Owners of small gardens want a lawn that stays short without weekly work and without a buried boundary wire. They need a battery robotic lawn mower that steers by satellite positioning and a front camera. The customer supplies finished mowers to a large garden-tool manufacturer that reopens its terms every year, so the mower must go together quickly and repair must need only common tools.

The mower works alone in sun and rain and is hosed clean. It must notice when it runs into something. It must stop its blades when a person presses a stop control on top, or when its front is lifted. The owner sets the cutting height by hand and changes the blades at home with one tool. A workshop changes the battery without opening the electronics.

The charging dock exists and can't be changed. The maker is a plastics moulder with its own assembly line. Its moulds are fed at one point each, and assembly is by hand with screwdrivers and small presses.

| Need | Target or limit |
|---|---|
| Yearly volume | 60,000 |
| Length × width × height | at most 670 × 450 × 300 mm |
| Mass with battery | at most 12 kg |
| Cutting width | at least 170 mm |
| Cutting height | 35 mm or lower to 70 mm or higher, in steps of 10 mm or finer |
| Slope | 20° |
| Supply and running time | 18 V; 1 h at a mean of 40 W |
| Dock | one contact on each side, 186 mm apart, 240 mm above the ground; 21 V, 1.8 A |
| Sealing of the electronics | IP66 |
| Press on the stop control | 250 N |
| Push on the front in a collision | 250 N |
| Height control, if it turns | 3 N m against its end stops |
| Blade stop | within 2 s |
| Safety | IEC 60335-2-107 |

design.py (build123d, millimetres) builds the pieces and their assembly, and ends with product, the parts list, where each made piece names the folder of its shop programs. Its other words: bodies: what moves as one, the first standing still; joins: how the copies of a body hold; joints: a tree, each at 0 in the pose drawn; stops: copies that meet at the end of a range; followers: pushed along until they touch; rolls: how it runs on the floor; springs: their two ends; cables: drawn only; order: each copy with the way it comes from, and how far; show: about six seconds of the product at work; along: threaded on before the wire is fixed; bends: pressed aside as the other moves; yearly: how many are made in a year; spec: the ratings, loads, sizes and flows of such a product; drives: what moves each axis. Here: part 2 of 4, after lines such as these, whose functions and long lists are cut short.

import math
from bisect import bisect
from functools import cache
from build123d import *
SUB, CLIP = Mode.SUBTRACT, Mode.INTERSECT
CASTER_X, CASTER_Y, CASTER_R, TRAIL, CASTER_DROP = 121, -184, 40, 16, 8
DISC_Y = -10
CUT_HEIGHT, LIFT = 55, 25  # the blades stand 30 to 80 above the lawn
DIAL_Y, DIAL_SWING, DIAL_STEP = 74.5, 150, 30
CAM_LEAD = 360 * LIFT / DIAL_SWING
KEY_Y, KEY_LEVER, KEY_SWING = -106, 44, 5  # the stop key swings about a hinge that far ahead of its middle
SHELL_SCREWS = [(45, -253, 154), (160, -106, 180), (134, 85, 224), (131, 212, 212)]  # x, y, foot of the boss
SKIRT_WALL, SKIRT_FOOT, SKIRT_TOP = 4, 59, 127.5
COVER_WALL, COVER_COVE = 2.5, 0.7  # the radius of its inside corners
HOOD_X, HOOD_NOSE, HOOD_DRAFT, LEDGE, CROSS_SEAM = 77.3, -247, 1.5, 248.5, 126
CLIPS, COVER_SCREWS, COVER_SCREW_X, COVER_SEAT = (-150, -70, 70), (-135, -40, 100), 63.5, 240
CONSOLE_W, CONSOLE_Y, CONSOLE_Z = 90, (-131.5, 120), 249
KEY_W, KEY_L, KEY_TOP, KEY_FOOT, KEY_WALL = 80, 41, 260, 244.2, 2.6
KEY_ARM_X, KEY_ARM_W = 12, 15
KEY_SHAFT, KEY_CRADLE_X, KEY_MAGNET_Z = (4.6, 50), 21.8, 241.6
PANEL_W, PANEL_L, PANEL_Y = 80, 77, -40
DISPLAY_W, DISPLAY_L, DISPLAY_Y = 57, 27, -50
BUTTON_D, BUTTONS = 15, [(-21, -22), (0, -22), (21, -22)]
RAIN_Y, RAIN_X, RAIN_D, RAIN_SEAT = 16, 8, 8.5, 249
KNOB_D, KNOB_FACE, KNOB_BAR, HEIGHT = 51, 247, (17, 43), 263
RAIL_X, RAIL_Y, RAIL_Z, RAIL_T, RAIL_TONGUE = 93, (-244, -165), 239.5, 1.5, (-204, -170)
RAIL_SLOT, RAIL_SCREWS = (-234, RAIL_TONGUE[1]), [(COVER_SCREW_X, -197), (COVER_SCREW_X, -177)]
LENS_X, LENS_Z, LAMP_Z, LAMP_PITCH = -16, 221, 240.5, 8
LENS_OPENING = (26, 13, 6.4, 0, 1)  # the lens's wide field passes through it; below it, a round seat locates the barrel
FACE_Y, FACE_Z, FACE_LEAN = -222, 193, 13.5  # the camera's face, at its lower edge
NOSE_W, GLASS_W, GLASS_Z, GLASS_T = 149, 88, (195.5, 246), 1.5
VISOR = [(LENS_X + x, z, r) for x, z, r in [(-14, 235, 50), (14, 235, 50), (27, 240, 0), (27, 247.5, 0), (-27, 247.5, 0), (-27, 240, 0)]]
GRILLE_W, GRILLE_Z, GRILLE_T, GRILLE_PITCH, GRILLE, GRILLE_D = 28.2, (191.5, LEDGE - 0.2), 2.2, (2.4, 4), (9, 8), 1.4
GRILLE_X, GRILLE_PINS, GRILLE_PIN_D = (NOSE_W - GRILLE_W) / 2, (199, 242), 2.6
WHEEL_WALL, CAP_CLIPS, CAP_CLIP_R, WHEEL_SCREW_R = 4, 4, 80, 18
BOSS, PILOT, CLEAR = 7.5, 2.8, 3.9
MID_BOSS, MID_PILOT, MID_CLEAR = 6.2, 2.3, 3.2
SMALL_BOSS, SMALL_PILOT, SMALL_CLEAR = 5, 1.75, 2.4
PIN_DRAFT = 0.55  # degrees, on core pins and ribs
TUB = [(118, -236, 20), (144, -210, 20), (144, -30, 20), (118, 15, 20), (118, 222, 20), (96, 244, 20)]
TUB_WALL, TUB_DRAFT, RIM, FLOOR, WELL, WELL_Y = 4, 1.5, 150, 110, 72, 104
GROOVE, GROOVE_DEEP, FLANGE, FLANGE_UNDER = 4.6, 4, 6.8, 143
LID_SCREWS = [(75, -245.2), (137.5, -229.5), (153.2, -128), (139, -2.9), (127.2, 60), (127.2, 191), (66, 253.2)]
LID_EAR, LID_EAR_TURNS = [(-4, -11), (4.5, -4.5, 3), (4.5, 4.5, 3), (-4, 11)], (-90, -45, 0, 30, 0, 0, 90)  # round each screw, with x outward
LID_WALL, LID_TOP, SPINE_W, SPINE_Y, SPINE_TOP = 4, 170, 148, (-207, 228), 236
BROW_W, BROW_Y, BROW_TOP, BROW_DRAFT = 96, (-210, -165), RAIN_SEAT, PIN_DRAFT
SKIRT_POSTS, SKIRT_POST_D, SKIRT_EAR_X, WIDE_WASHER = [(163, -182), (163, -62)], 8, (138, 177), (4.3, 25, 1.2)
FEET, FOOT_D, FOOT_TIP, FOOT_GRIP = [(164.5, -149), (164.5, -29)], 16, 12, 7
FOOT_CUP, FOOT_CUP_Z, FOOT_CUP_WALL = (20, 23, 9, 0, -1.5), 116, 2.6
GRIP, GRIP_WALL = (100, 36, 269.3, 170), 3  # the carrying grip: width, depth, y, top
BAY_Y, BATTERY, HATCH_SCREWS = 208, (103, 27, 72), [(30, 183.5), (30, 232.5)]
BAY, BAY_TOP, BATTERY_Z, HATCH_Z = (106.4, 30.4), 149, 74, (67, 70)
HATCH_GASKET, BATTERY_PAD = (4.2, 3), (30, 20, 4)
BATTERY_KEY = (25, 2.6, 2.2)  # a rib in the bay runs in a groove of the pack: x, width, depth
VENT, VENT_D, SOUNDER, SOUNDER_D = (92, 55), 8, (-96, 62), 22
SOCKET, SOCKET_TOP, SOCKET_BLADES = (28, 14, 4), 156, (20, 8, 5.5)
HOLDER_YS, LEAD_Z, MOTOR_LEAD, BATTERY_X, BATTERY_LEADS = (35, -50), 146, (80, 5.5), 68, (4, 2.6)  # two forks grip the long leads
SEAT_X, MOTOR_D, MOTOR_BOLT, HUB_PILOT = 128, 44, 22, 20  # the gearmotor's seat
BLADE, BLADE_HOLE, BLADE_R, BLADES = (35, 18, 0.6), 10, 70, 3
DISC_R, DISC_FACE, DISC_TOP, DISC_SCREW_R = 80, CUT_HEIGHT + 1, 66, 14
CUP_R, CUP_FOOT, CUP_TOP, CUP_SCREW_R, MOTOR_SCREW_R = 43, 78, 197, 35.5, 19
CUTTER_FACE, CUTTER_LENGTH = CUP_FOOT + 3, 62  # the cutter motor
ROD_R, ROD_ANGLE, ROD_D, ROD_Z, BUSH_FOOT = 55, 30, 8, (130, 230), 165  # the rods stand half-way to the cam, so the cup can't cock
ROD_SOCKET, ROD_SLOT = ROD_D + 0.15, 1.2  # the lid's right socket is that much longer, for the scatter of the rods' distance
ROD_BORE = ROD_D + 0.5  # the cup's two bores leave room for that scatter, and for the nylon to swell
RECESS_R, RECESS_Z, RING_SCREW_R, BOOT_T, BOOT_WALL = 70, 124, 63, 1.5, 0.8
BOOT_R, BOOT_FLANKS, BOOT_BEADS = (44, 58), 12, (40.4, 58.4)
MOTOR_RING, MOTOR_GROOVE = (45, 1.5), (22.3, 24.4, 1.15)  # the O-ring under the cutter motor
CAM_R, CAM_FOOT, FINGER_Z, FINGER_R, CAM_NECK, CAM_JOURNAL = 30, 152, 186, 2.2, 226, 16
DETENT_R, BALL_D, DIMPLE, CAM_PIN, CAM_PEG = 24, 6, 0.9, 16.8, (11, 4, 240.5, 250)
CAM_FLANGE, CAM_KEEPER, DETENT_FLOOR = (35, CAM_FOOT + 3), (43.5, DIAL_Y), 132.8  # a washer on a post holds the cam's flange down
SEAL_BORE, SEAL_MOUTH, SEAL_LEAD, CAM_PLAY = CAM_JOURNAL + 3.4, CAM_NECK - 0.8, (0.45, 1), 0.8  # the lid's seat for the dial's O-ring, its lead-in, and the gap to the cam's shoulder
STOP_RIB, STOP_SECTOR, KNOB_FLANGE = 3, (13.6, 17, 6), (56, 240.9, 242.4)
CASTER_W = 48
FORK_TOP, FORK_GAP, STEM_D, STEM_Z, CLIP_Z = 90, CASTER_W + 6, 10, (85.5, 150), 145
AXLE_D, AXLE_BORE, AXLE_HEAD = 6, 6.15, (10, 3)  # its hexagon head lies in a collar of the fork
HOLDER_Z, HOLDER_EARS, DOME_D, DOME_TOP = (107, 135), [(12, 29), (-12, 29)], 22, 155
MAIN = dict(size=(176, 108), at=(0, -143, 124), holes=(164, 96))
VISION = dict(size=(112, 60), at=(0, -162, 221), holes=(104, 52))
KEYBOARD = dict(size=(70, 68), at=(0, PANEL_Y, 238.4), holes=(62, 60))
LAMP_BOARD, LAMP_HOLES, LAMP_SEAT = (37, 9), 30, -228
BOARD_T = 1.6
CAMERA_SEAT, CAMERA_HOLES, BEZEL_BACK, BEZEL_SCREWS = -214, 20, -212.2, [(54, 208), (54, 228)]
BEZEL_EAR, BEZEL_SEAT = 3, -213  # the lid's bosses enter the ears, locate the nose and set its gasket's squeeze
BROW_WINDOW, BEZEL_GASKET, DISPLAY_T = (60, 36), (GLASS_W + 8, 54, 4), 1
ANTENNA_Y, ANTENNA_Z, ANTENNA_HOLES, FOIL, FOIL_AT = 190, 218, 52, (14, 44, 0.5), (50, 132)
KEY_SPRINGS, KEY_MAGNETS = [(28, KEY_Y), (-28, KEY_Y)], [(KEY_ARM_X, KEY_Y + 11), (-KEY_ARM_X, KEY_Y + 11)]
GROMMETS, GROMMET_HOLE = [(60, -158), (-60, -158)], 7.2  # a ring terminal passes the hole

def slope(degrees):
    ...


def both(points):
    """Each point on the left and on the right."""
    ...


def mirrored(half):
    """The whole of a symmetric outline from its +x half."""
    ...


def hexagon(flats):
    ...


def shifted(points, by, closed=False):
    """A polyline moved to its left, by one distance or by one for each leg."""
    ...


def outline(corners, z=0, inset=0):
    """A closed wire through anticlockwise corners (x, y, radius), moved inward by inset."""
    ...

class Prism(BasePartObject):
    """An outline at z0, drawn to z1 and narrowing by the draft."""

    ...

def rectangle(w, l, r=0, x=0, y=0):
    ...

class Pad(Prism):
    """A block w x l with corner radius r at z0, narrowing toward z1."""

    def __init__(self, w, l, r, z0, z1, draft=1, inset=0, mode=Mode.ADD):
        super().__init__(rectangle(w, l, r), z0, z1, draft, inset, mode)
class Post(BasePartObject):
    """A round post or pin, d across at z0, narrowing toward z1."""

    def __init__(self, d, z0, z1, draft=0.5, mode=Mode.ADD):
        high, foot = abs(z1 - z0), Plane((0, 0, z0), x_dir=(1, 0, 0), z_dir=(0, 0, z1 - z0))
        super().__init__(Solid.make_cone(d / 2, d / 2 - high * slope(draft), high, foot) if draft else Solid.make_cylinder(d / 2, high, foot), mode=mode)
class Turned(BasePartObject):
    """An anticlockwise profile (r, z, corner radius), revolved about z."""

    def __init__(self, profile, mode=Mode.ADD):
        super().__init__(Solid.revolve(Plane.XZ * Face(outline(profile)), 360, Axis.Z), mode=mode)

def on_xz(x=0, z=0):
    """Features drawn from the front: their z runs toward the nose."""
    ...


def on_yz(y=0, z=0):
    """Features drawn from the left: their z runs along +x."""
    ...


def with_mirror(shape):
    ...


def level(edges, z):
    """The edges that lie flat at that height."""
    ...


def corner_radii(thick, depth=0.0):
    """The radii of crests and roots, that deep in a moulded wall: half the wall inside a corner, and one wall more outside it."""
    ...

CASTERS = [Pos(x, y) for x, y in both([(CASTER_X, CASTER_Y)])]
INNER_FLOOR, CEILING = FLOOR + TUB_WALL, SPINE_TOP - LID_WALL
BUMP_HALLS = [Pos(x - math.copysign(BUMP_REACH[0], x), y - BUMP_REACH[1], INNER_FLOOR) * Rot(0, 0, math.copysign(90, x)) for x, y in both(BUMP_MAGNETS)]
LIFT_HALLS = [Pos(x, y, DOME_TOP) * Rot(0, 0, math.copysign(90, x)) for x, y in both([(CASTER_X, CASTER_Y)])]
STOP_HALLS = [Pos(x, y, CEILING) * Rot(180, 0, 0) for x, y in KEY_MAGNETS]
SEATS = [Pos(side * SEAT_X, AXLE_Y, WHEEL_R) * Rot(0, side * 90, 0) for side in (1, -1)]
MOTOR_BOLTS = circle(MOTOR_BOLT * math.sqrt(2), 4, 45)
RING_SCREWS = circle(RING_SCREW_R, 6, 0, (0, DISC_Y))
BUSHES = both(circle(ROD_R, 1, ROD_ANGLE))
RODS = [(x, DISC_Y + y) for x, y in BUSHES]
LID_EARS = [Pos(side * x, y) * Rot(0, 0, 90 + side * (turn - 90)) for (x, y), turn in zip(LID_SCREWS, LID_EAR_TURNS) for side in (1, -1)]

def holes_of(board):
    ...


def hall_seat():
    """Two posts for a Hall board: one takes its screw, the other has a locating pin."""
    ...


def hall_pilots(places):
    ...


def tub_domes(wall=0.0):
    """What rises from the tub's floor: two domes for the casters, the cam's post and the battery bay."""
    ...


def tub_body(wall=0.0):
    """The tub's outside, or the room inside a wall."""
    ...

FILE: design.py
@cache
def make_tub():
    deck = FLANGE_UNDER + 3
    grip_w, grip_l, grip_y, grip_top = GRIP
    holder_screws = [(p.position.X + x, CASTER_Y + y) for p in CASTERS for x, y in HOLDER_EARS]
    with BuildPart() as seat:
        Post(MOTOR_D + 6.8, -12.7, 0, 1)
        with Locations(*MOTOR_BOLTS):
            Post(9.2, -12.7, 0, 1)
        with PolarLocations(26, 4, 45):
            Pad(4, 2.4, 0, -12.7, -1, 0)
    with BuildPart() as gusset:
        with Locations(on_yz()):
            Prism([(TUB[-1][1] - 2.5, 108), (grip_y + 8, FLANGE_UNDER + 0.5), (TUB[-1][1] - 2, FLANGE_UNDER + 0.5)], -2, 2, 0)
        with Locations((0, grip_y)):
            Pad(3, 80, 0, FLANGE_UNDER + 1, 107, 0.6, mode=CLIP)
    with BuildPart() as ear:
        with Locations(on_xz()):
            Prism([(-11, RIM - 20), (-1, RIM - 12.5), (-1, FLANGE_UNDER), (-11, FLANGE_UNDER)], -2, 2, 0)
        Pad(30, 2.8, 0, FLANGE_UNDER, RIM - 21, 0.6, mode=CLIP)
        Prism(LID_EAR, FLANGE_UNDER, deck, 0)
        Prism(LID_EAR, deck, RIM, 1)
        Post(BOSS + 0.5, FLANGE_UNDER, RIM - 13, 1)
    with BuildPart() as tub:
        add(tub_body())
        # the rim: a flange with the seal's groove, screw bosses, ears for the skirt and the grip
        Prism(mirrored(TUB), FLANGE_UNDER, deck, 0, -FLANGE)
        fillet(tub.faces().filter_by(Plane.XY).sort_by_distance((TUB[1][0] + 1, -100, FLANGE_UNDER))[0].inner_wires()[0].edges(), TUB_WALL / 2)
        Prism(mirrored(TUB), deck, RIM, 1, -FLANGE)
        add([p * ear.part for p in LID_EARS])
        for (_, front), (_, rear) in zip(SKIRT_POSTS, FEET):
            x0, x1 = SKIRT_EAR_X
            add(with_mirror(Prism([(x0, front - 10), (x1, front - 10, 8), (x1, rear + 13, 12), (x0, rear + 13)], FLANGE_UNDER, deck, 0, mode=Mode.PRIVATE)))
        with Locations(*both(FEET)):
            Post(FOOT_D + 5.4, deck, FLANGE_UNDER + FOOT_GRIP, 1)
        with Locations(*both(SKIRT_POSTS)):
            Post(SKIRT_POST_D, SKIRT_TOP - SKIRT_WALL, SKIRT_TOP + 0.3, 0)
            Post(SKIRT_POST_D, SKIRT_TOP + 0.3, FLANGE_UNDER + 1, -0.5)
        with Locations(*both([(159, y) for _, y in SKIRT_POSTS])):
            Pad(34, 2.6, 0, FLANGE_UNDER + 1, SKIRT_TOP + 0.3, 0.6)
        with Locations((0, grip_y - 4)):
            Pad(grip_w + 8, grip_l + 8, 6, FLANGE_UNDER, deck, 0)
        with Locations((0, grip_y - grip_l / 2)):
            Pad(grip_w, 12, 0, deck, RIM)
        with Locations((0, grip_y)):
            Pad(grip_w, grip_l, 8, deck, grip_top, 1)
            Pad(grip_w, grip_l, 8, FLANGE_UNDER - 1, grip_top - TUB_WALL, 1, GRIP_WALL - 0.07, mode=SUB)
            fillet(level(tub.edges(), grip_top - TUB_WALL), TUB_WALL / 2)
            fillet(level(tub.edges(), grip_top), TUB_WALL / 2 + GRIP_WALL)
            Pad(grip_w, grip_l, 8, FLANGE_UNDER, FLANGE_UNDER + 1.5, 35, GRIP_WALL - 1, mode=SUB)
        with Locations(*both([(grip_w / 2 + 1, 0)])):
            add(gusset.part)
        add(tub_body(TUB_WALL), mode=SUB)
        add(split(tub_domes(TUB_WALL), Plane.XY.offset(RIM), mode=Mode.PRIVATE))
        add(tub_domes(), mode=SUB)
        add(Prism(mirrored(TUB), RIM + 1, RIM - GROOVE_DEEP, 1, -GROOVE, mode=Mode.PRIVATE) - Prism(mirrored(TUB), RIM - GROOVE_DEEP, RIM + 1, 1, 0, mode=Mode.PRIVATE), mode=SUB)
        # ribs on the floor
        with Locations(*both([(25, -143), (60, -143), (100, -143)])):
            Pad(2.6, 122, 0, INNER_FLOOR - 1, INNER_FLOOR + 6, 0.7)
        with Locations((0, -204)):
            Pad(282, 2.6, 0, INNER_FLOOR - 1, INNER_FLOOR + 12, 0.7)
        for x0, x1, y in [(17, 141, -82), (60, 141, -50), (71, 129, DISC_Y), (56, 115, 35), (45, 115, 90)]:
            with Locations(*both([((x0 + x1) / 2, y)])):
                Pad(x1 - x0, 2.6, 0, INNER_FLOOR - 1, INNER_FLOOR + 12, 0.7)
        with Locations((0, 174), (0, 115)):
            Pad(228, 2.8, 0, WELL + 2, FLOOR, 0.7)
        with Locations((0, 150)):
            Pad(2.6, 86, 0, WELL + 2, WELL + 22, 0.7)
        with Locations(*both([((MOTOR_LEAD[0] + BATTERY_X) / 2 + 1, y) for y in HOLDER_YS])):
            Pad(25, 2.2, 0, LEAD_Z + 5, INNER_FLOOR - 1, -0.6)
        for side, battery_d in zip((1, -1), BATTERY_LEADS):
            for x, d in (MOTOR_LEAD, (BATTERY_X, battery_d)):
                with Locations(*[Pos(side * x, y, LEAD_Z + 10 - d / 2) * on_xz() for y in HOLDER_YS]):
                    Pad(d - 0.2, 20, d / 2 - 0.3, -3, 3, 0, mode=SUB)
        # seats, bosses and posts
        add([p * seat.part for p in SEATS])
        add([p * hall_seat() for p in BUMP_HALLS + LIFT_HALLS])
        with Locations(*holes_of(MAIN)):
            Post(MID_BOSS + 0.2, INNER_FLOOR - 1, MAIN["at"][2])
        with Locations(*holder_screws):
            Post(BOSS, INNER_FLOOR - 1, FLOOR + 13)
        with Locations(*both(HATCH_SCREWS)):
            Post(BOSS, WELL + 2, WELL + 12)
        with Locations(*RING_SCREWS):
            Post(BOSS, RECESS_Z + 2, RECESS_Z + 12)
        with Locations(*RODS):
            Post(14, RECESS_Z + 2, BUSH_FOOT - LIFT)
            Post(ROD_D - 0.06, BUSH_FOOT, ROD_Z[0], 0, mode=SUB)
        with Locations((0, DIAL_Y)):
            Post(CAM_PIN, CAM_FOOT - 1, CAM_FOOT + 8, PIN_DRAFT)
            Post(CAM_PIN - 6, CAM_FOOT - 5, CAM_FOOT + 5, 1, mode=SUB)
        with Locations((0, DIAL_Y + 14)):
            Pad(STOP_RIB, 7, 0, CAM_FOOT - 0.6, INNER_FLOOR - 1, -0.5)
        with Locations((DETENT_R, DIAL_Y)):
            Post(10.6, CAM_FOOT - 0.4, INNER_FLOOR - 1, -0.6)
            Post(BALL_D + 0.3, CAM_FOOT, DETENT_FLOOR, 0, mode=SUB)
            Post(BALL_D, FLOOR - 1, DETENT_FLOOR - 3, 1, mode=SUB)
        with Locations(CAM_KEEPER):
            top = CAM_FLANGE[1] + 0.2
            Post(BOSS + 1, top, INNER_FLOOR - 1, -1)
            Post(PILOT, top + 1, top - 12.6, 0, mode=SUB)
            Post(5, FLOOR - 1, top - 15, 1, mode=SUB)
        with Locations((BATTERY_KEY[0], BAY_Y - BATTERY[1] / 2 - 1)):
            Pad(BATTERY_KEY[1] + 0.6, 2 * BATTERY_KEY[2] + 2, 0, BAY_TOP + 1, BATTERY_Z + 3, PIN_DRAFT)
        # holes
        with Locations((0, DISC_Y)):
            Post(2 * CUP_R + 5, FLOOR, RECESS_Z + 5, 0, mode=SUB)
        with Locations(*SEATS):
            Post(MOTOR_D + 0.2, -17, 1, -0.5, mode=SUB)
            Post(MOTOR_D + 2.6, 0, -2.2, 28, mode=SUB)
            with Locations(*MOTOR_BOLTS):
                Post(3.4, 1, -11.8, 0, mode=SUB)
        with Locations((0, BAY_Y)):
            Pad(*SOCKET, BAY_TOP - 1, BAY_TOP + 5, 0, mode=SUB)
        for place, d in ((VENT, VENT_D), (SOUNDER, SOUNDER_D)):
            with Locations(place):
                Post(d, FLOOR - 1, INNER_FLOOR + 1, 0, mode=SUB)
        with Locations(*both(FEET)):
            Post(FOOT_D, FLANGE_UNDER - 1, FLANGE_UNDER + FOOT_GRIP + 1, -PIN_DRAFT, mode=SUB)
        for places, d, z0, z1 in [(both(LID_SCREWS), PILOT, RIM + 1, RIM - 10.8), (both(SKIRT_POSTS), PILOT, FLOOR, FLANGE_UNDER), (holes_of(MAIN), MID_PILOT, RIM, INNER_FLOOR + 0.5),
                                  (holder_screws, PILOT, FLOOR - 1, FLOOR + 10.8), (both(HATCH_SCREWS), PILOT, WELL - 1, WELL + 9.6), (RING_SCREWS, PILOT, FLOOR, RECESS_Z + 9.4)]:
            with Locations(*places):
                Post(d, z0, z1, 0, mode=SUB)
        add(hall_pilots(BUMP_HALLS + LIFT_HALLS), mode=SUB)
    return tub.part


@cache
def make_lid_seal():
    """Silicone of 30 Shore A that narrows to a ridge, so that its squeeze of a fifth takes under 1 N/mm."""
    middle = RIM - GROOVE_DEEP / 2
    with BuildPart() as seal:
        Prism(mirrored(TUB), RIM - GROOVE_DEEP, middle, 0, -GROOVE + 0.8)
        Prism(mirrored(TUB), middle, RIM + 1, 16, -GROOVE + 0.8)
        Prism(mirrored(TUB), RIM - GROOVE_DEEP, middle, 0, -0.8, mode=SUB)
        Prism(mirrored(TUB), middle, RIM + 1, -16, -0.8, mode=SUB)
    return seal.part


def lid_body(wall=0.0):
    """The lid's outside with its spine and brow, or the room inside a wall."""
    crest, root = corner_radii(LID_WALL, wall)
    with BuildPart() as body:
        Prism(mirrored(TUB), RIM - wall, LID_TOP - wall, 12, 2.5 + wall * (1 - slope(12)))
        fillet(level(body.edges(), LID_TOP - wall), crest)
        with Locations((0, sum(SPINE_Y) / 2)):
            Pad(SPINE_W, SPINE_Y[1] - SPINE_Y[0], 10, LID_TOP - 5, SPINE_TOP - wall, 1.5, wall)
        fillet(level(body.edges(Select.LAST), LID_TOP - wall), root)
        fillet(level(body.edges(), SPINE_TOP - wall), crest)
        with Locations((0, sum(BROW_Y) / 2)):
            Pad(BROW_W, BROW_Y[1] - BROW_Y[0], 3.5 + 0.9 * wall, LID_TOP - 5, BROW_TOP - wall, BROW_DRAFT, wall)
        fillet(level(body.edges(), BROW_TOP - wall) if wall else body.edges(Select.NEW), wall / 2 or 1.5)  # outside, the bezel's gasket needs the brow's whole face
    return body.part


def tower(foot, wall=0.0):
    """A hollow tower on the lid's flange, under one of the shell's bosses."""
    return Post(12.6 - 2 * wall, foot - (LID_WALL if wall else 0), RIM - wall, -0.8, mode=Mode.PRIVATE)


def spring_seat(z0, z1):
    """A cross that centres one end of a key spring."""
    with BuildPart() as seat:
        with PolarLocations(0, 2, 0, 180):
            Pad(10, 1.8, 0, z0, z1)
    return seat.part


TOWERS = [p for p in both(SHELL_SCREWS) if p[2] > RIM + LID_WALL]
COVER_BOSSES = both([(COVER_SCREW_X, y) for y in COVER_SCREWS])
ANTENNA_SCREWS = [p[:2] for p in rectangle(ANTENNA_HOLES, ANTENNA_HOLES, 0, 0, ANTENNA_Y)]
RAIN_PINS = both([(RAIN_X, RAIN_Y)])


@cache
def make_lid():
    top, shaft_r = RIM + LID_WALL, KEY_SHAFT[0] / 2 + 0.15
    with BuildPart() as ear:
        with GridLocations(0, 11.2, 1, 2):
            Pad(34, 2.4, 0, top, top + 12, 0.6)
        with Locations(on_xz()):
            Prism([(-16, top), (1, top), (1, top + 1), (-12, top + 11), (-16, top + 11)], -10, 10, 0, mode=CLIP)
        Prism(LID_EAR, RIM, top, 0)
    with BuildPart() as lid:
        add(lid_body())
        Prism(mirrored(TUB), RIM, top, 0, -FLANGE)
        fillet(lid.faces().filter_by(Plane.XY).sort_by_distance((TUB[1][0] + 1, -100, top))[0].inner_wires()[0].edges(), LID_WALL / 2)
        add([p * ear.part for p in LID_EARS])
        for x, y, foot in both(SHELL_SCREWS):
            with Locations((x - math.copysign(5, x), y) if foot > top else (x, y + 5)):
                Pad(*((27, 19) if foot > top else (14, 23)), 6, RIM, top, 0)
        add([Pos(x, y) * tower(foot) for x, y, foot in TOWERS])
        fillet(level(lid.edges(Select.NEW), top), 1.5)
        add([lid_body(LID_WALL), *(Pos(x, y) * tower(foot, 2.4) for x, y, foot in TOWERS)], mode=SUB)
        add(Prism(mirrored(TUB), RIM + 1, RIM - 3, 2, TUB_WALL + 0.3, mode=Mode.PRIVATE) - Prism(mirrored(TUB), RIM - 3, RIM + 1, 1, TUB_WALL + 2.5, mode=Mode.PRIVATE))
        # on the spine: bosses for the top cover and the rails, the stop key's cradles, stop and spring seats, the panel's rim, the rain pins' seat
        with Locations(*COVER_BOSSES):
            Post(BOSS, SPINE_TOP - 1, COVER_SEAT)
            Post(BOSS, CEILING + 1, COVER_SEAT - 13.3)
        with Locations(*both(RAIL_SCREWS)):
            Post(MID_BOSS + 0.6, SPINE_TOP - 1, RAIL_Z)
            Post(MID_BOSS, CEILING + 1, RAIL_Z - 10.6)
        with Locations(*both([(KEY_CRADLE_X, KEY_Y - KEY_LEVER)])):
            Pad(3.2, 11, 0, SPINE_TOP - 1, KEY_FOOT + 4, PIN_DRAFT)
        with Locations(on_yz(KEY_Y - KEY_LEVER, KEY_FOOT)):
            Prism(mirrored([(shaft_r, -shaft_r, shaft_r - 0.05), (shaft_r + 0.05, 3), (shaft_r + 1, 4.5)]), -30, 30, 0, mode=SUB)
        for places, wide, edge in (([0], KEY_W - 12, KEY_L / 2), ([-27, 0, 27], 13, KEY_WALL - KEY_L / 2)):  # the key lands on both its long walls, so a blow spares its arms
            with Locations(*[(x, KEY_Y + edge - 0.8) for x in places]):
                Pad(wide, 3, 0, SPINE_TOP - 1, KEY_FOOT - (KEY_LEVER + edge) * math.sin(math.radians(KEY_SWING)))
        add([Pos(x, y) * spring_seat(SPINE_TOP - 1, SPINE_TOP + 8) for x, y in KEY_SPRINGS])
        with Locations((0, PANEL_Y)):
            Pad(PANEL_W, PANEL_L, 6, SPINE_TOP - 1, SPINE_TOP + 1.5, 0, 2.4)
            Pad(PANEL_W, PANEL_L, 6, SPINE_TOP, SPINE_TOP + 2, 0, 4, mode=SUB)
        with Locations((0, RAIN_Y)):
            Pad(2 * RAIN_X + 12.4, 12.4, 6, SPINE_TOP - 1, RAIN_SEAT, 0.7)
            Pad(2 * RAIN_X + 12.4, 12.4, 6, CEILING - 1, RAIN_SEAT - 4, 0.7, 2.2, mode=SUB)
        # under it: the dial's bearing, the rods' sockets, bosses for boards and antenna
        with Locations((0, DIAL_Y)):
            Post(CAM_JOURNAL + 8.6, CEILING + 1, SEAL_MOUTH, 1)
            Post(CAM_JOURNAL + 0.22, CAM_NECK, SPINE_TOP + 1, PIN_DRAFT, mode=SUB)
            r, (flare, deep), roof = SEAL_BORE / 2, SEAL_LEAD, CAM_NECK + 2.7
            Turned([(0, SEAL_MOUTH), (r + flare, SEAL_MOUTH), (r, SEAL_MOUTH + deep), (r, roof), (0, roof)], mode=SUB)
        with Locations(RODS[0]):
            Post(13, CEILING + 1, CUP_TOP + LIFT)
            Post(ROD_SOCKET, CUP_TOP, ROD_Z[1] + 0.3, 0, mode=SUB)
        with Locations(RODS[1]):
            Pad(13 + ROD_SLOT, 13, 6, CEILING + 1, CUP_TOP + LIFT, 0.5)
        with BuildSketch(Plane.XY.offset(ROD_Z[1] + 0.3)):
            with Locations(RODS[1]):
                SlotCenterToCenter(ROD_SLOT, ROD_SOCKET)
        extrude(amount=-LIFT, mode=SUB)
        with Locations(*RODS):
            Post(ROD_D - 3, CUP_TOP, CEILING, 0, mode=SUB)
        for places, foot in [(holes_of(VISION), VISION["at"][2]), (ANTENNA_SCREWS, ANTENNA_Z)]:
            with Locations(*places):
                Post(MID_BOSS + 0.2, CEILING + 1, foot)
                Post(MID_PILOT + 0.05, foot, CEILING, PIN_DRAFT, mode=SUB)
        add([p * hall_seat() for p in STOP_HALLS])
        add(hall_pilots(STOP_HALLS), mode=SUB)
        # holes
        for places, d, z0, z1 in [(both(LID_SCREWS), CLEAR, RIM - 1, top + 1), ([p[:2] for p in both(SHELL_SCREWS)], CLEAR, RIM - 1, SPINE_TOP), (COVER_BOSSES, PILOT, HEIGHT, COVER_SEAT - 11.3),
                                  (both(RAIL_SCREWS), MID_PILOT, HEIGHT, RAIL_Z - 8.7), (RAIN_PINS, 4.1, CEILING, HEIGHT), (GROMMETS, GROMMET_HOLE, CEILING - 1, SPINE_TOP + 1)]:
            with Locations(*places):
                Post(d, z0, z1, 0, mode=SUB)
        with Locations((0, PANEL_Y - 20)):
            Pad(30, 18, 3, CEILING - 1, SPINE_TOP + 1, 0, mode=SUB)
        with Locations(on_xz(0, LENS_Z + 1)):
            Pad(*BROW_WINDOW, 3, -BROW_Y[0] - 6, -BROW_Y[0] + 1, 0, mode=SUB)
        with Locations(*[on_xz(x, z) for x, z in both(BEZEL_SCREWS)]):
            Post(MID_BOSS + 0.2, -BEZEL_SEAT, -SPINE_Y[0] - 3, -1)
            Post(MID_PILOT + 0.05, -BEZEL_SEAT, -BEZEL_SEAT - 8.4, PIN_DRAFT, mode=SUB)
    return lid.part


@cache
def make_hatch():
    with BuildPart() as hatch:
        with Locations((0, BAY_Y)):
            Pad(122, 60, 7, HATCH_Z[1], HATCH_Z[0], 3)
            Pad(*BAY, 3, HATCH_Z[1], BATTERY_Z, 2, 0.3)
            Pad(*BAY, 3, BATTERY_Z, HATCH_Z[1], 2, 2.8, mode=SUB)
            with GridLocations(26, 0, 3, 1):
                Pad(2, BAY[1] - 3, 0, HATCH_Z[1], BATTERY_Z, 1)
        with Locations(*both(HATCH_SCREWS)):
            Post(7, HATCH_Z[1], WELL, 1)
            Post(CLEAR, HATCH_Z[0], WELL, 0, mode=SUB)
    return hatch.part


@cache
def make_hatch_gasket():
    with BuildPart() as gasket:
        Pad(*BAY, 3, 0, HATCH_GASKET[1], 0, -HATCH_GASKET[0])
        Pad(*BAY, 3, 0, HATCH_GASKET[1], 0, mode=SUB)
    return gasket.part


@cache
def make_battery_pad():
    with BuildPart() as pad:
        Pad(*BATTERY_PAD[:2], 2, 0, BATTERY_PAD[2], 0)
    return pad.part


@cache
def make_swinging_foot():
    """A rubber peg that hangs in the tub's ear and centres the skirt. z = 0 is the ear's underside."""
    r, tip, end = FOOT_D / 2, FOOT_TIP / 2, FOOT_CUP_Z - FLANGE_UNDER - 7
    with BuildPart() as foot:
        Turned([(0, end), (tip - 1.5, end), (tip, end + 2), (tip, -22), (r, -3, 1), (r + 2.6, -3, 0.6), (r + 2.6, 0), (r + 0.1, 0), (r + 0.1, FOOT_GRIP), (r + 1.4, FOOT_GRIP), (r + 1.4, FOOT_GRIP + 0.8), (r - 1, FOOT_GRIP + 3.5), (0, FOOT_GRIP + 3.5)])
        Post(7.5, FOOT_GRIP + 3.5, end + 4, 2.5, mode=SUB)
    return foot.part


# ======================================================================== Camera nose

FACE = Plane((0, FACE_Y, FACE_Z), x_dir=(1, 0, 0), z_dir=(0, -1, -slope(FACE_LEAN)))
CAMERA_SCREWS = [(LENS_X + side * CAMERA_HOLES / 2, LENS_Z - side * CAMERA_HOLES / 2) for side in (1, -1)]
LAMP_SCREWS = [(LENS_X + side * LAMP_HOLES / 2, LAMP_Z + 0.5) for side in (1, -1)]
BEZEL_BOX = rectangle(GLASS_W + 4, 54, 3, 0, LENS_Z)
VISOR_NOSE = HOOD_NOSE + 0.5


def face_y(z):
    return FACE_Y - (z - FACE_Z) * slope(FACE_LEAN)


def before_face(depth=0.0):
    return FACE * Pad(300, 300, 0, -depth, 60, 0, mode=Mode.PRIVATE)

def glass_outline(inset=0.0):
    """The window's corners, seen from the front: it steps down round the visor."""
    half, (low, high) = GLASS_W / 2, GLASS_Z
    corners = [(-half, low, 2), (half, low, 2), (half, high, 2), (VISOR[2][0] + 1, high, 1), (VISOR[2][0] + 1, VISOR[2][1] - 1, 1), (VISOR[1][0], VISOR[1][1] - 1, 1), (-half, VISOR[1][1] - 1, 2)]
    return [(*p, c[2]) for p, c in zip(shifted(corners, inset, True), corners)]


def bezel_room(wall):
    """The room behind the window and inside the visor."""
    with BuildPart() as room:
        with Locations(on_xz()):
            Prism([(x, z, r + 1) for x, z, r in BEZEL_BOX], -BEZEL_BACK - 1, -HOOD_NOSE, 1, wall)
        add(before_face(GLASS_T + 0.9 * wall), mode=SUB)
        fillet(room.faces().filter_by(FACE)[0].edges(), 2.1 - wall / 2)
        with Locations(on_xz()):
            Prism(VISOR, -LAMP_SEAT, -VISOR_NOSE - 0.9 * wall, 1, 0.9 * wall)
    return room.part


@cache
def make_bezel():
    """The camera's housing. Its screws are driven from the front, through two ears that the grilles then hide."""
    sockets = [on_xz(*p) for p in both([(GRILLE_X, z) for z in GRILLE_PINS])]
    with BuildPart() as ears:
        with Locations(*[on_xz(x, LENS_Z) for x, _ in both([(GRILLE_X - 5.5, 0)])]):
            Pad(21, 53, 1, -BEZEL_BACK, -BEZEL_BACK + BEZEL_EAR)
        with Locations(*sockets):
            Post(GRILLE_PIN_D + 4, -BEZEL_BACK + 1, -HOOD_NOSE, 0.6)
        add(before_face(GRILLE_T), mode=SUB)
    with BuildPart() as pillars:
        with Locations(*[on_xz(*p) for p in LAMP_SCREWS]):
            Pad(SMALL_BOSS - 1, 14, 0, -LAMP_SEAT, -VISOR_NOSE - 1, -0.55)
        with Locations(on_xz()):
            Prism(VISOR, -LAMP_SEAT, -VISOR_NOSE, 1, 1, mode=CLIP)
    with BuildPart() as bosses:
        with Locations(*[on_xz(*p) for p in CAMERA_SCREWS]):
            Post(SMALL_BOSS, -CAMERA_SEAT, -HOOD_NOSE, -0.5)
        add(before_face(GLASS_T + 1), mode=SUB)
        add(pillars.part)
    with BuildPart() as bezel:
        add(ears.part)
        with Locations(on_xz()):
            Prism(BEZEL_BOX, -BEZEL_BACK, -HOOD_NOSE, 0.6)
        root_x, root_y = GLASS_W / 2 + 2, BEZEL_BACK - BEZEL_EAR
        cove = [(-1, 0.5), (-1, -2), (-0.1, -2), (-0.1, 0.05, 1.2), (2, 0.05), (2, 0.5)]
        add(with_mirror(Pos(root_x, root_y) * Prism(cove, LENS_Z - 23.5, LENS_Z + 23.5, 0, mode=Mode.PRIVATE)))
        add(before_face(), mode=SUB)
        with Locations(on_xz()):
            Prism(VISOR, -LAMP_SEAT, -VISOR_NOSE, 1)
        add(on_xz() * Prism(glass_outline(), -BEZEL_BACK, -HOOD_NOSE, 0, mode=Mode.PRIVATE) & before_face(GLASS_T), mode=SUB)
        add(on_xz(LENS_X, LENS_Z) * Pad(27, 17, 7, -BEZEL_BACK, -HOOD_NOSE, 0, mode=Mode.PRIVATE) & before_face(GLASS_T + 0.6), mode=SUB)
        add(bezel_room(2.2), mode=SUB)
        add(bosses.part)
        with Locations(on_xz(LENS_X, LENS_Z)):
            Post(14.6, -BEZEL_BACK, -HOOD_NOSE, 0, mode=SUB)
            Prism(rectangle(*LENS_OPENING), -BEZEL_BACK, -HOOD_NOSE, 0, mode=SUB)
        with Locations(on_xz(LENS_X, LAMP_Z + 0.5)):
            with GridLocations(LAMP_PITCH, 0, 3, 1):
                Pad(5.8, 5.8, 0.8, -VISOR_NOSE - 3, -HOOD_NOSE, 0, mode=SUB)
        with Locations(*[on_xz(*p) for p in both(BEZEL_SCREWS)]):
            Post(MID_BOSS + 0.4, -BEZEL_SEAT, -BEZEL_BACK, -15, mode=SUB)
            Post(MID_CLEAR, -BEZEL_BACK, -BEZEL_BACK + BEZEL_EAR, 0, mode=SUB)
        for z in GRILLE_PINS:
            with Locations(*[on_xz(*p) for p in both([(GRILLE_X, z)])]):
                Post(GRILLE_PIN_D, -BEZEL_BACK, -HOOD_NOSE, 0, mode=SUB)
                Post(GRILLE_PIN_D + 0.4, -face_y(z) - GRILLE_T - 5, -BEZEL_BACK, -PIN_DRAFT, mode=SUB)
        for places, d, z, deep in [(CAMERA_SCREWS, SMALL_PILOT, CAMERA_SEAT, 8), (LAMP_SCREWS, SMALL_PILOT, LAMP_SEAT, 15)]:
            with Locations(*[on_xz(*p) for p in places]):
                Post(d + 0.05, -z, -z + deep, PIN_DRAFT, mode=SUB)
    return bezel.part


@cache
def make_grille():
    """A perforated panel beside the camera, with two pins on its back."""
    low, high = GRILLE_Z
    with BuildPart() as grille:
        with Locations(on_xz(0, (low + high) / 2)):
            Pad(GRILLE_W, high - low, 0.5, -BEZEL_BACK, -HOOD_NOSE, 0)
        add(before_face(GRILLE_T), mode=CLIP)
        add(before_face(), mode=SUB)
        for z in GRILLE_PINS:
            with Locations(on_xz(0, z) * Pos(0, 0, -face_y(z) - GRILLE_T)):
                r = GRILLE_PIN_D / 2 + 0.04
                Turned([(0, -5), (r - 0.4, -5), (r, -4.4), (r, 1), (0, 1)])
        with Locations(on_xz(0, LENS_Z)):
            with GridLocations(*GRILLE_PITCH, *GRILLE):
                Post(GRILLE_D, -BEZEL_BACK, -HOOD_NOSE, 0, mode=SUB)
    return grille.part


def camera_window_outline():
    return [(x, (z - FACE_Z) * math.hypot(1, slope(FACE_LEAN)) - 0.2, r) for x, z, r in glass_outline(0.5)]


@cache
def make_camera_window():
    with BuildPart() as window:
        Prism(camera_window_outline(), 0, GLASS_T, 0)
    return window.part


@cache
def make_bezel_gasket():
    with BuildPart() as gasket:
        Pad(*BEZEL_GASKET[:2], 3, 0, BEZEL_GASKET[2], 0)
        with Locations((0, 1)):
            Pad(*BROW_WINDOW, 3, 0, BEZEL_GASKET[2], 0, mode=SUB)
    return gasket.part


@cache
def make_lamp_lens():
    with BuildPart() as lens:
        Pad(2 * LAMP_PITCH + 7.4, 6.6, 1, 0, -1.5, 0)
        with GridLocations(LAMP_PITCH, 0, 3, 1):
            Pad(5.7, 5.7, 0.8, 0, 2, 1)
    return lens.part


# ======================================================================== Console

def rail_outline():
    (y0, y1), (t0, t1), edge, rest = RAIL_Y, RAIL_TONGUE, HOOD_X + 3, NOSE_W / 2 + 0.5
    return [(edge, y0, 0.8), (RAIL_X, y0, 3), (RAIL_X, y1, 3), (edge, y1, 0.8), (edge, t1, 0.8), (COVER_SCREW_X - 6, t1, 3), (COVER_SCREW_X - 6, t0, 3),
            (rest, t0, 1.5), (rest, RAIL_SLOT[0], 1.5), (edge, RAIL_SLOT[0], 0.8)]


@cache
def make_charging_rail():
    with BuildPart() as rail:
        Prism(rail_outline(), -RAIL_T / 2, RAIL_T / 2, 0)
        with Locations(*RAIL_SCREWS):
            Post(MID_CLEAR, -RAIL_T, RAIL_T, 0, mode=SUB)
    return rail.part


@cache
def make_rail_holder():
    """A bar that is moulded round the rail's root."""
    with BuildPart() as holder:
        with Locations((HOOD_X + 4.4, sum(RAIL_Y) / 2)):
            for z in (3.6, -3.6):
                Pad(7.6, RAIL_Y[1] - RAIL_Y[0] + 5, 2.6, 0, z, 6)
        fillet([e for faces in (holder.edges().group_by(Axis.Z)[k] for k in (0, -1)) for e in faces], 2)
        add(make_charging_rail(), mode=SUB)
    return holder.part


@cache
def make_stop_key():
    """Two ribbed arms lead to its hinge, so it can't cock; the tabs at its ends stop under the deck."""
    under, (shaft_d, shaft_l), magnets = KEY_TOP - KEY_WALL, KEY_SHAFT, [(x, y - KEY_Y) for x, y in KEY_MAGNETS]
    with BuildPart() as key:
        Pad(KEY_W, KEY_L, 6, KEY_FOOT, KEY_TOP, 1.5)
        chamfer(key.edges().group_by(Axis.Z)[-1], 2)
        Pad(KEY_W + 9, 18, 1, KEY_FOOT, CONSOLE_Z - COVER_WALL, 0)
        with Locations(*both([(KEY_ARM_X, -KEY_LEVER / 2)])):
            Pad(KEY_ARM_W, KEY_LEVER, 0, KEY_FOOT, KEY_FOOT + 2, 0)
        Pad(KEY_W, KEY_L, 6, KEY_FOOT, under, 1.5, KEY_WALL, mode=SUB)
        fillet(level(key.edges(), under), KEY_WALL / 2)
        with Locations(on_yz(-KEY_LEVER, KEY_FOOT)):
            Post(shaft_d, -shaft_l / 2, shaft_l / 2, 0)
        for x, y in magnets:
            Prism(rectangle(1.7, y + KEY_LEVER, 0, x, (y - KEY_LEVER) / 2), KEY_FOOT, KEY_MAGNET_Z, 0.6)
            Prism(rectangle(1.7, y + KEY_L / 2 - 1.5, 0, x, (y - KEY_L / 2 + 1.5) / 2), KEY_FOOT, under + 0.3, -0.6)
        with Locations(*magnets):
            Post(9.4, under + 1, KEY_MAGNET_Z)
            Post(6.1, KEY_MAGNET_Z, KEY_MAGNET_Z + 3, 0, mode=SUB)
            Post(4.8, KEY_MAGNET_Z, under, 0.5, mode=SUB)
        add([Pos(x, 0) * spring_seat(under + 1, under - 5) for x, _ in KEY_SPRINGS])
    return key.part


PANEL_UNDER = CONSOLE_Z - 2.5
SWITCH_HIGH = 5.1  # a tact switch 6 x 6


@cache
def make_panel():
    with BuildPart() as panel:
        with Locations((0, PANEL_Y)):
            Pad(PANEL_W, PANEL_L, 6, SPINE_TOP, CONSOLE_Z, 1)
            Pad(PANEL_W, PANEL_L, 6, SPINE_TOP, PANEL_UNDER, 1, 2.2, mode=SUB)
        fillet(level(panel.edges(), PANEL_UNDER), 1.2)
        with Locations(*holes_of(KEYBOARD)):
            Post(SMALL_BOSS, PANEL_UNDER + 1, KEYBOARD["at"][2] + BOARD_T)
            Post(SMALL_PILOT, SPINE_TOP, PANEL_UNDER, 0, mode=SUB)
        with Locations((0, DISPLAY_Y)):
            Pad(DISPLAY_W + 0.4, DISPLAY_L + 0.4, 2, CONSOLE_Z - DISPLAY_T, HEIGHT, 0, mode=SUB)
            Pad(DISPLAY_W - 5, DISPLAY_L - 5, 1, PANEL_UNDER, HEIGHT, 0, mode=SUB)
        with Locations(*BUTTONS):
            Post(BUTTON_D, PANEL_UNDER, HEIGHT, 0, mode=SUB)
    return panel.part


@cache
def make_display_window():
    with BuildPart() as window:
        Pad(DISPLAY_W, DISPLAY_L, 2, 0, DISPLAY_T, 0)
    return window.part


@cache
def make_keypad():
    """Three keys on one mat, moulded onto the panel: they fill its holes, and only their crowns flex. z = 0 is the panel's underside."""
    r, face, tip = BUTTON_D / 2, CONSOLE_Z - PANEL_UNDER, KEYBOARD["at"][2] + BOARD_T + SWITCH_HIGH + 0.1 - PANEL_UNDER
    with BuildPart() as keypad:
        Pad(2 * BUTTONS[-1][0] + BUTTON_D + 9, BUTTON_D + 9, r + 4.4, 0, tip, 0)
        with Locations(*[(x, 0) for x, _ in BUTTONS]):
            Turned([(0, 0), (r, 0), (r, face), (r - 4, face + 1.3, 10), (0, face + 1.3)])
            Turned([(1.6, tip), (r - 1.2, tip), (r - 1.3, face - 0.7, 0.5), (r - 4, face + 0.2, 3), (1.7, face + 0.2, 0.5)], mode=SUB)
    return keypad.part


RAIN_PIN = [(0, -14), (1.6, -14), (2, -13.4), (2, 0)], 0.5, 3.4  # its shank; the heights of the head's rim and crown


@cache
def make_rain_pin():
    r, (shank, rim, crown) = RAIN_D / 2, RAIN_PIN
    with BuildPart() as pin:
        with BuildSketch(Plane.XZ):
            with BuildLine():
                Polyline((0, crown), *shank, (r, 0), (r, rim))
                TangentArc((0, crown), (r, rim), tangent=(1, 0))
            make_face()
        revolve()
    return pin.part


def keyed(d, flat, z0, z1, draft=0):
    """A round peg or bore with one flat, that far from its axis toward +y."""
    with BuildPart() as peg:
        Post(d, z0, z1, draft)
        split(bisect_by=Plane((0, flat, z0), z_dir=(0, -1, -slope(draft))), keep=Keep.TOP)
    return peg.part


@cache
def make_knob():
    (w, l), (d, flat, seat, top) = KNOB_BAR, CAM_PEG
    with BuildPart() as knob:
        Post(*KNOB_FLANGE, 2)
        Post(KNOB_D, KNOB_FLANGE[2], KNOB_FACE, 2)
        Pad(w, l, w / 2 - 0.5, KNOB_FACE, HEIGHT, 2)
        fillet(knob.edges().group_by(Axis.Z)[-1], 2)
        Post(KNOB_D - 4, KNOB_FLANGE[1], KNOB_FACE - 2, 2, mode=SUB)
        Pad(w, l, w / 2 - 0.5, KNOB_FACE - 2, HEIGHT - 2.8, 2, 2.7, mode=SUB)
        Post(d + 3.4, seat, HEIGHT - 1.5, -0.6)
        add(keyed(d - 0.1, flat - 0.05, seat, top, PIN_DRAFT), mode=SUB)
        Post(2 * flat - 0.3, top, HEIGHT - 2.8, 1, mode=SUB)
        with Locations((0, -11)):
            Pad(1.4, 12, 0, HEIGHT - 0.4, HEIGHT + 1, 0, mode=SUB)
    return knob.part


# ======================================================================== Cutter and height mechanism

def ramp(angle, r):
    """The height of the cam's rim under the finger, that many degrees from the middle setting."""
    lean = math.atan(CAM_LEAD / (2 * math.pi * r))
    return FINGER_Z + 2 - 2 / math.cos(lean) - 0.25 * math.tan(lean) + CAM_LEAD * angle / 360


@cache
def make_height_cam():
    (flange, base), (d, flat, seat, top), inner = CAM_FLANGE, CAM_PEG, CAM_R - 3.4
    sections = []
    for angle in range(-DIAL_SWING - 12, DIAL_SWING + 13, 12):
        z = ramp(angle, inner + 0.3)
        lean = (z - base) * slope(0.55)
        sections.append(Rot(0, 0, angle - 90) * (Plane.XZ * outline([(inner, base - 1), (CAM_R, base - 1), (CAM_R - lean, z), (inner + lean, z)])))
    with BuildPart() as sector:
        bore, rim, high = STOP_SECTOR
        Post(2 * rim, CAM_FOOT, CAM_FOOT - high, 1)
        Post(2 * bore, CAM_FOOT, CAM_FOOT - high, -1, mode=SUB)
        half = CAM_R * slope(180 - DIAL_SWING)
        Prism([(0, 0), (-half, -CAM_R), (half, -CAM_R)], CAM_FOOT, CAM_FOOT - high, 0.5, STOP_RIB / 2, mode=CLIP)
    with BuildPart() as cam:
        Post(2 * flange, CAM_FOOT, base, 0)
        add(Solid.make_loft(sections))
        Post(CAM_PIN + 6.6, base, SEAL_MOUTH - CAM_PLAY, 0.55)
        fillet([e for e in level(cam.edges(), base) if e.length > CAM_R and e.position_at(0.5).length < Vector(flange - 1, 0, base).length], 1.2)
        with Locations(Rot(0, 0, DIAL_SWING + 12 - 90) * Pos(CAM_R - 2, 2)):
            Pad(8, 4, 0, base, CAM_NECK, -0.6, mode=SUB)
        Post(SEAL_BORE - 0.5, SEAL_MOUTH - CAM_PLAY, CAM_NECK, PIN_DRAFT)  # this collar carries the O-ring into its seat
        Post(CAM_JOURNAL, CAM_NECK, seat, PIN_DRAFT)
        add(keyed(d, flat, seat, top, PIN_DRAFT))
        chamfer(cam.edges().group_by(Axis.Z)[-1], 0.6)
        add(sector.part)
        Turned([(0, CAM_FOOT), (CAM_PIN / 2 + 0.6, CAM_FOOT), (CAM_PIN / 2 + 0.1, CAM_FOOT + 0.5), (CAM_PIN / 2 - 0.58, CAM_NECK - 3), (5.4, CAM_NECK - 3), (5.2, seat - 3), (2.4, seat - 3), (2.2, top - 2.5), (0, top - 2.5)], mode=SUB)
        with Locations((0, 0, CAM_FOOT + DIMPLE - BALL_D / 2)):
            with PolarLocations(DETENT_R, 2 * DIAL_SWING // DIAL_STEP + 1, -DIAL_SWING, 2 * DIAL_SWING, endpoint=True):
                Sphere(BALL_D / 2 + 0.02, mode=SUB)
    return cam.part


def cup_body(wall=0.0):
    return Post(2 * (CUP_R - wall), CUP_TOP, CUP_FOOT + wall * 1.07, 0.6, mode=Mode.PRIVATE)


@cache
def make_motor_cup():
    with BuildPart() as cup:
        add(cup_body())
        with Locations(*[Rot(0, 0, angle) * Pos(ROD_R - 15, 0) for angle in (ROD_ANGLE, 180 - ROD_ANGLE)]):
            Pad(44, 14, 6.9, CUP_TOP, CUP_TOP - 3, 0)
            Pad(30, 2.6, 0, CUP_TOP - 1, BUSH_FOOT + 1, 0.6)
        with Locations(*BUSHES):
            Post(13.6, CUP_TOP - 1, BUSH_FOOT, 0.6)
            Post(ROD_BORE, BUSH_FOOT, CUP_TOP, 0, mode=SUB)
        with Locations(on_xz()):
            Prism([(-FINGER_R, FINGER_Z, 2), (FINGER_R, FINGER_Z, 2), (FINGER_R + 0.15, CUP_TOP), (-FINGER_R - 0.15, CUP_TOP)], 2 - CUP_R, DISC_Y - DIAL_Y + CAM_R - 5, 0)
        add(cup_body(2.8), mode=SUB)
        fillet(level(cup.edges(), CUTTER_FACE), 1.5)
        with PolarLocations(CUP_SCREW_R, 4, 45):
            Post(BOSS + 1.3, CUP_FOOT + 1, CUP_FOOT + 11.5)
            Post(PILOT + 0.1, CUP_FOOT, CUP_FOOT + 9.3, PIN_DRAFT, mode=SUB)
        with PolarLocations(MOTOR_SCREW_R, 4):
            Post(4.4, CUP_FOOT, CUP_FOOT + 4, 0, mode=SUB)
        Post(22.1, CUP_FOOT, CUP_FOOT + 4, 0, mode=SUB)
        inner, outer, deep = MOTOR_GROOVE
        Turned(rectangle(outer - inner, 2 * deep, 0, (inner + outer) / 2, CUTTER_FACE), mode=SUB)
        with Locations(on_xz()):
            Prism([(-5, CUP_TOP - 14, 4), (5, CUP_TOP - 14, 4), (6, CUP_TOP + 1), (-6, CUP_TOP + 1)], CUP_R - 5, CUP_R + 1, 0, mode=SUB)
    return cup.part


GUARD_TOP = CUP_FOOT - BOOT_T
BOOT_FOLDS = [(BOOT_R[k % 2], CUP_FOOT + 1 + (RECESS_Z - BOOT_T - CUP_FOOT - 2) * k / BOOT_FLANKS) for k in range(BOOT_FLANKS + 1)]
BOOT_LINE = [(BOOT_R[0], CUP_FOOT), *BOOT_FOLDS, (BOOT_R[0], RECESS_Z - BOOT_T)]


def boot_wall(by):
    """The folds' line, that much further in, with round crests and roots."""
    line = shifted(BOOT_LINE, by)
    return [*line[:2], *[(*p, 0.7 + by * (-1) ** k) for k, p in enumerate(line[2:-2], 1)], *line[-2:]]


@cache
def make_boot():
    """EPDM of 45 Shore A, which pulls with under 2 N at the lowest setting. A narrow bead on each flange seals, squeezed by a quarter."""
    low, high = GUARD_TOP, RECESS_Z - BOOT_T
    outer, inner = boot_wall(-BOOT_WALL / 2), boot_wall(BOOT_WALL / 2)
    lower, upper = ([(r + 0.8, z), (r + 0.3, z + 0.5), (r - 0.3, z + 0.5), (r - 0.8, z)] for r, z in zip(BOOT_BEADS, (CUP_FOOT, RECESS_Z)))
    with BuildPart() as boot:
        Turned([(26, low), (outer[0][0], low), *outer[1:], (RECESS_R - 1, high), (RECESS_R - 1, RECESS_Z), *upper, (inner[-1][0], RECESS_Z), *inner[-2::-1], *lower, (26, CUP_FOOT)])
        with PolarLocations(CUP_SCREW_R, 4, 45):
            Post(7, low, CUP_FOOT, 0, mode=SUB)
        with PolarLocations(RING_SCREW_R, 6):
            Post(7, high, RECESS_Z, 0, mode=SUB)
    return boot.part


@cache
def make_boot_ring():
    """A channel, so that it doesn't bow between its screws."""
    top, inner, outer = RECESS_Z - BOOT_T, RECESS_R - 13, RECESS_R - 0.5
    with BuildPart() as ring:
        Turned([(inner + 0.15, top - 9), (inner + 2, top - 9), (inner + 2.2, top - 3, 1.2), (outer - 2.5, top - 3, 1.2), (outer - 2.3, top - 9), (outer - 0.15, top - 9), (outer, top), (inner, top)])
        with PolarLocations(RING_SCREW_R, 6):
            Post(6.8, top, RECESS_Z, 1)
            Post(6.9, top - 3, top - 5, -2, mode=SUB)  # a flat seat for the screw's head
            Post(CLEAR, top - 3, RECESS_Z, 0, mode=SUB)
    return ring.part


GUARD_LINE = [(25, GUARD_TOP), (64, GUARD_TOP, 12), (102, GUARD_TOP - 7.5, 7), (105, CUT_HEIGHT - 8)]  # its rim reaches 8 below the blades
GUARD_SLOTS, GUARD_SLOT = range(-130, -49, 10), (8, CUT_HEIGHT + 6)  # grass comes in at the front through slots that pass no finger: width and top
DISC_LINE = [(7.1, DISC_TOP), (25, DISC_TOP, 8), (43, DISC_FACE + 3, 8), (DISC_R - 3, DISC_FACE + 3, 1), (DISC_R - 2.4, DISC_FACE + 7)]


def dished(line, wall):
    """A profile of even thickness under a line that runs outward."""
    lower = shifted(line, -wall)
    return [*[(*p, *([max(c[2] + (wall if line is DISC_LINE and k > 1 else -wall), 1)] if len(c) > 2 else [])) for k, (p, c) in enumerate(zip(lower, line))], *line[::-1]]


def guard_slots():
    (rim, foot), (wide, top) = GUARD_LINE[-1], GUARD_SLOT
    slot = on_yz() * Prism(mirrored([(wide / 2 + 0.6, foot - 2), (wide / 2, top, 3)]), rim - 10, rim + 3, 0, mode=Mode.PRIVATE)
    return [Rot(0, 0, angle) * slot for angle in GUARD_SLOTS]


@cache
def make_guard():
    with BuildPart() as guard:
        Turned(dished(GUARD_LINE, 3))
        split(bisect_by=Plane.XY.offset(GUARD_LINE[-1][1]))
        add(guard_slots(), mode=SUB)
        with PolarLocations(CUP_SCREW_R, 4, 45):
            Post(6.8, GUARD_TOP, CUP_FOOT, 1)
            Post(CLEAR, GUARD_TOP - 3, CUP_FOOT, 0, mode=SUB)
    return guard.part


INSERT = (6.2, 7, 8, 2)  # the blade's insert: shank across and long, hexagon head across flats and high


@cache
def make_disc():
    """Each insert goes in from above: its head keeps blade and screw on the disc, and takes the screw's torque in a hexagon."""
    d, length, flats, head = INSERT
    with BuildPart() as disc:
        Turned(dished(DISC_LINE, 3))
        with PolarLocations(BLADE_R, BLADES, 90):
            Post(12.6, DISC_FACE + 2, DISC_FACE + length + head, 1)
            Post(d - 0.2, DISC_FACE, DISC_FACE + length, 0, mode=SUB)
            Prism(hexagon(flats + 0.05), DISC_FACE + length, DISC_FACE + length + head, 0, mode=SUB)
        with PolarLocations(DISC_R - 4, BLADES, 90):
            Pad(4, 2.4, 0, DISC_FACE + 2, DISC_FACE + 6)
        with PolarLocations(DISC_SCREW_R, 3):
            Post(4.4, DISC_TOP - 4, DISC_TOP, 0, mode=SUB)
    return disc.part


BLADE_EYE, BLADE_BEVEL = 6.2, 15  # the bevel in degrees


@cache
def make_blade():
    length, width, thick = BLADE
    run = thick / slope(BLADE_BEVEL)
    with BuildPart() as blade:
        with Locations((length / 2 - BLADE_HOLE, 0)):
            Pad(length, width, 0.5, 0, thick, 0)
        with Locations(on_yz()):
            Prism([(-width / 2, 0), (width / 2, 0), (width / 2 - run, thick), (run - width / 2, thick)], -length, length, 0, mode=CLIP)
        Post(BLADE_EYE, 0, thick, 0, mode=SUB)
    return blade.part


BLADE_SCREW = [(0, -7), (1.6, -7), (2, -6.5), (2, 0), (3, 0), (3, 1.1), (5.5, 1.1), (5.5, 2.6), (4.3, 4), (0, 4)]
BLADE_SOCKET = (3, 2.2)  # across flats and deep


@cache
def make_blade_screw():
    """A shoulder screw M4 for a hex key of 3; z = 0 is the shoulder's face."""
    with BuildPart() as screw:
        Turned(BLADE_SCREW)
        with BuildSketch(Plane.XY.offset(BLADE_SCREW[-1][1])):
            RegularPolygon(BLADE_SOCKET[0] / 2, 6, major_radius=False)
        extrude(amount=-BLADE_SOCKET[1], mode=SUB)
    return screw.part


WHEEL_HUB = dict(bore=12, pilot=HUB_PILOT, flange=48, screw_r=WHEEL_SCREW_R, length=20, boss=9)
DISC_HUB = dict(bore=8, pilot=14, flange=38, screw_r=DISC_SCREW_R, length=11, boss=7.5)


def hub(bore, pilot, flange, screw_r, length, boss):
    """A flange for three M4 screws on a shaft with a flat; z = 0 is the flange's face."""
    with BuildPart() as part:
        Post(flange, 0, -3.5, 1.5)
        Post(pilot, 0, 3, 2)
        Post(pilot + 0.6, -1, -length, 1.5)
        with PolarLocations(screw_r, 3):
            Post(8.6, -1, -boss, 2)
        with PolarLocations((screw_r + bore / 2) / 2, 3):
            Pad(screw_r - bore / 2, 2.6, 0, -1, 1 - boss, 2)
        add(keyed(bore + 0.05, bore / 2 - 0.97, -length, 3), mode=SUB)
        with PolarLocations(screw_r, 3):
            Post(4, 0, -boss, 0, mode=SUB)
    return part.part


@cache
def make_wheel_hub():
    return hub(**WHEEL_HUB)


@cache
def make_disc_hub():
    return hub(**DISC_HUB)


# ======================================================================== Casters

FORK = [(TRAIL - 8, CASTER_R - 13, 9), (TRAIL + 15, CASTER_R - 6, 9), (17, FORK_TOP, 5), (-17, FORK_TOP, 5)]
FORK_X, FORK_BOSS = FORK_GAP / 2 + 3.8, HOLDER_Z[0] - 2


def fork_gap(wall=0.0):
    return Pad(FORK_GAP + 2 * wall + 0.5, 120, 0, 10, STEM_Z[0] + wall, 0.55, mode=Mode.PRIVATE)


@cache
def make_caster_fork():
    with BuildPart() as fork:
        with Locations(on_xz()):
            Prism([(-27, FORK_TOP - 1), (27, FORK_TOP - 1), (7, FORK_BOSS - 3), (-7, FORK_BOSS - 3)], -2, 2, 0)
        Prism([(0, 1.7), (-28, 1.3), (-28, -1.3), (0, -1.7), (28, -1.3), (28, 1.3)], FORK_TOP - 1, FORK_BOSS, 0, mode=CLIP)
        with Locations(on_yz()):
            for x in (FORK_X, -FORK_X):
                Prism(FORK, 0, x, 1)
        Post(18, FORK_TOP - 1, FORK_BOSS, 0)
        add(fork_gap(), mode=SUB)
        Post(STEM_D - 0.06, CASTER_R, FORK_BOSS, 0, mode=SUB)
        with Locations(on_yz(TRAIL, CASTER_R)):
            Post(AXLE_HEAD[0] + 6, -FORK_X, -FORK_X - 2.5, 2)
            Prism(hexagon(AXLE_HEAD[0] + 0.2), -FORK_X, -FORK_X - 3, -1, mode=SUB)
            Post(AXLE_BORE, -FORK_X, FORK_X, 0, mode=SUB)
            for x in (FORK_X, -FORK_X):
                Post(AXLE_BORE + 1, x, x - math.copysign(0.6, x), 45, mode=SUB)
    return fork.part


STEM = [(0, STEM_Z[0] - 2.5), (7, STEM_Z[0] - 2.5), (7, STEM_Z[0]), (STEM_D / 2, STEM_Z[0]), (STEM_D / 2, STEM_Z[1] - 0.6), (STEM_D / 2 - 0.5, STEM_Z[1]), (3.03, STEM_Z[1]), (3.03, STEM_Z[1] - 3), (0, STEM_Z[1] - 3)]
AXLE = [(0, -FORK_X - AXLE_HEAD[1]), (5.8, -FORK_X - AXLE_HEAD[1]), (5.8, -FORK_X), (AXLE_D / 2, -FORK_X), (AXLE_D / 2, FORK_X + 2.3), (AXLE_D / 2 - 0.8, FORK_X + 3.2), (0, FORK_X + 3.2)]  # it slides in by hand
STEM_GROOVE, AXLE_GROOVE = (8, CLIP_Z, CLIP_Z + 1.05), (5, FORK_X + 0.1, FORK_X + 0.85)  # for E-clips DIN 6799


def grooved_pin(profile, groove):
    d, z0, z1 = groove
    with BuildPart() as pin:
        Turned(profile)
        Turned([(d / 2, z0), (d, z0), (d, z1), (d / 2, z1)], mode=SUB)
    return pin.part


@cache
def make_caster_stem():
    return grooved_pin(STEM, STEM_GROOVE)


@cache
def make_caster_axle():
    with BuildPart() as axle:
        add(grooved_pin(AXLE, AXLE_GROOVE))
        Prism(hexagon(AXLE_HEAD[0]), AXLE[0][1], AXLE[-1][1], 0, mode=CLIP)
    return axle.part


@cache
def make_caster_holder():
    foot, top = HOLDER_Z
    with BuildPart() as holder:
        Prism([(-16, -16, 15), (16, -16, 15), (19, 35, 6), (-19, 35, 6)], foot, FLOOR, 0)
        Post(19, FLOOR, top, 0.6)
        with PolarLocations(DOME_D / 2 - 2.2, 6):
            Pad(4, 2, 0, FLOOR, top - 5, 1)
        for end in HOLDER_Z:
            Post(13, end, (foot + top) / 2, 0.55, mode=SUB)
        with Locations(*HOLDER_EARS):
            Post(CLEAR, foot, FLOOR, 0, mode=SUB)
    return holder.part


@cache
def make_caster_bush():
    bore = STEM_D / 2 + 0.07
    with BuildPart() as bush:
        Turned([(bore + 0.4, -2), (9, -2), (9, 0), (6.545, 0), (6.435, 11.5), (6.15, 12), (bore + 0.14, 12), (bore, -1.6)])
    return bush.part


HALF_W = CASTER_W / 2
CASTER_LINE = [(CASTER_R, 0), (CASTER_R - 1.2, HALF_W - 8, 14), (CASTER_R - 6.5, HALF_W, 5), (11.1, HALF_W)]
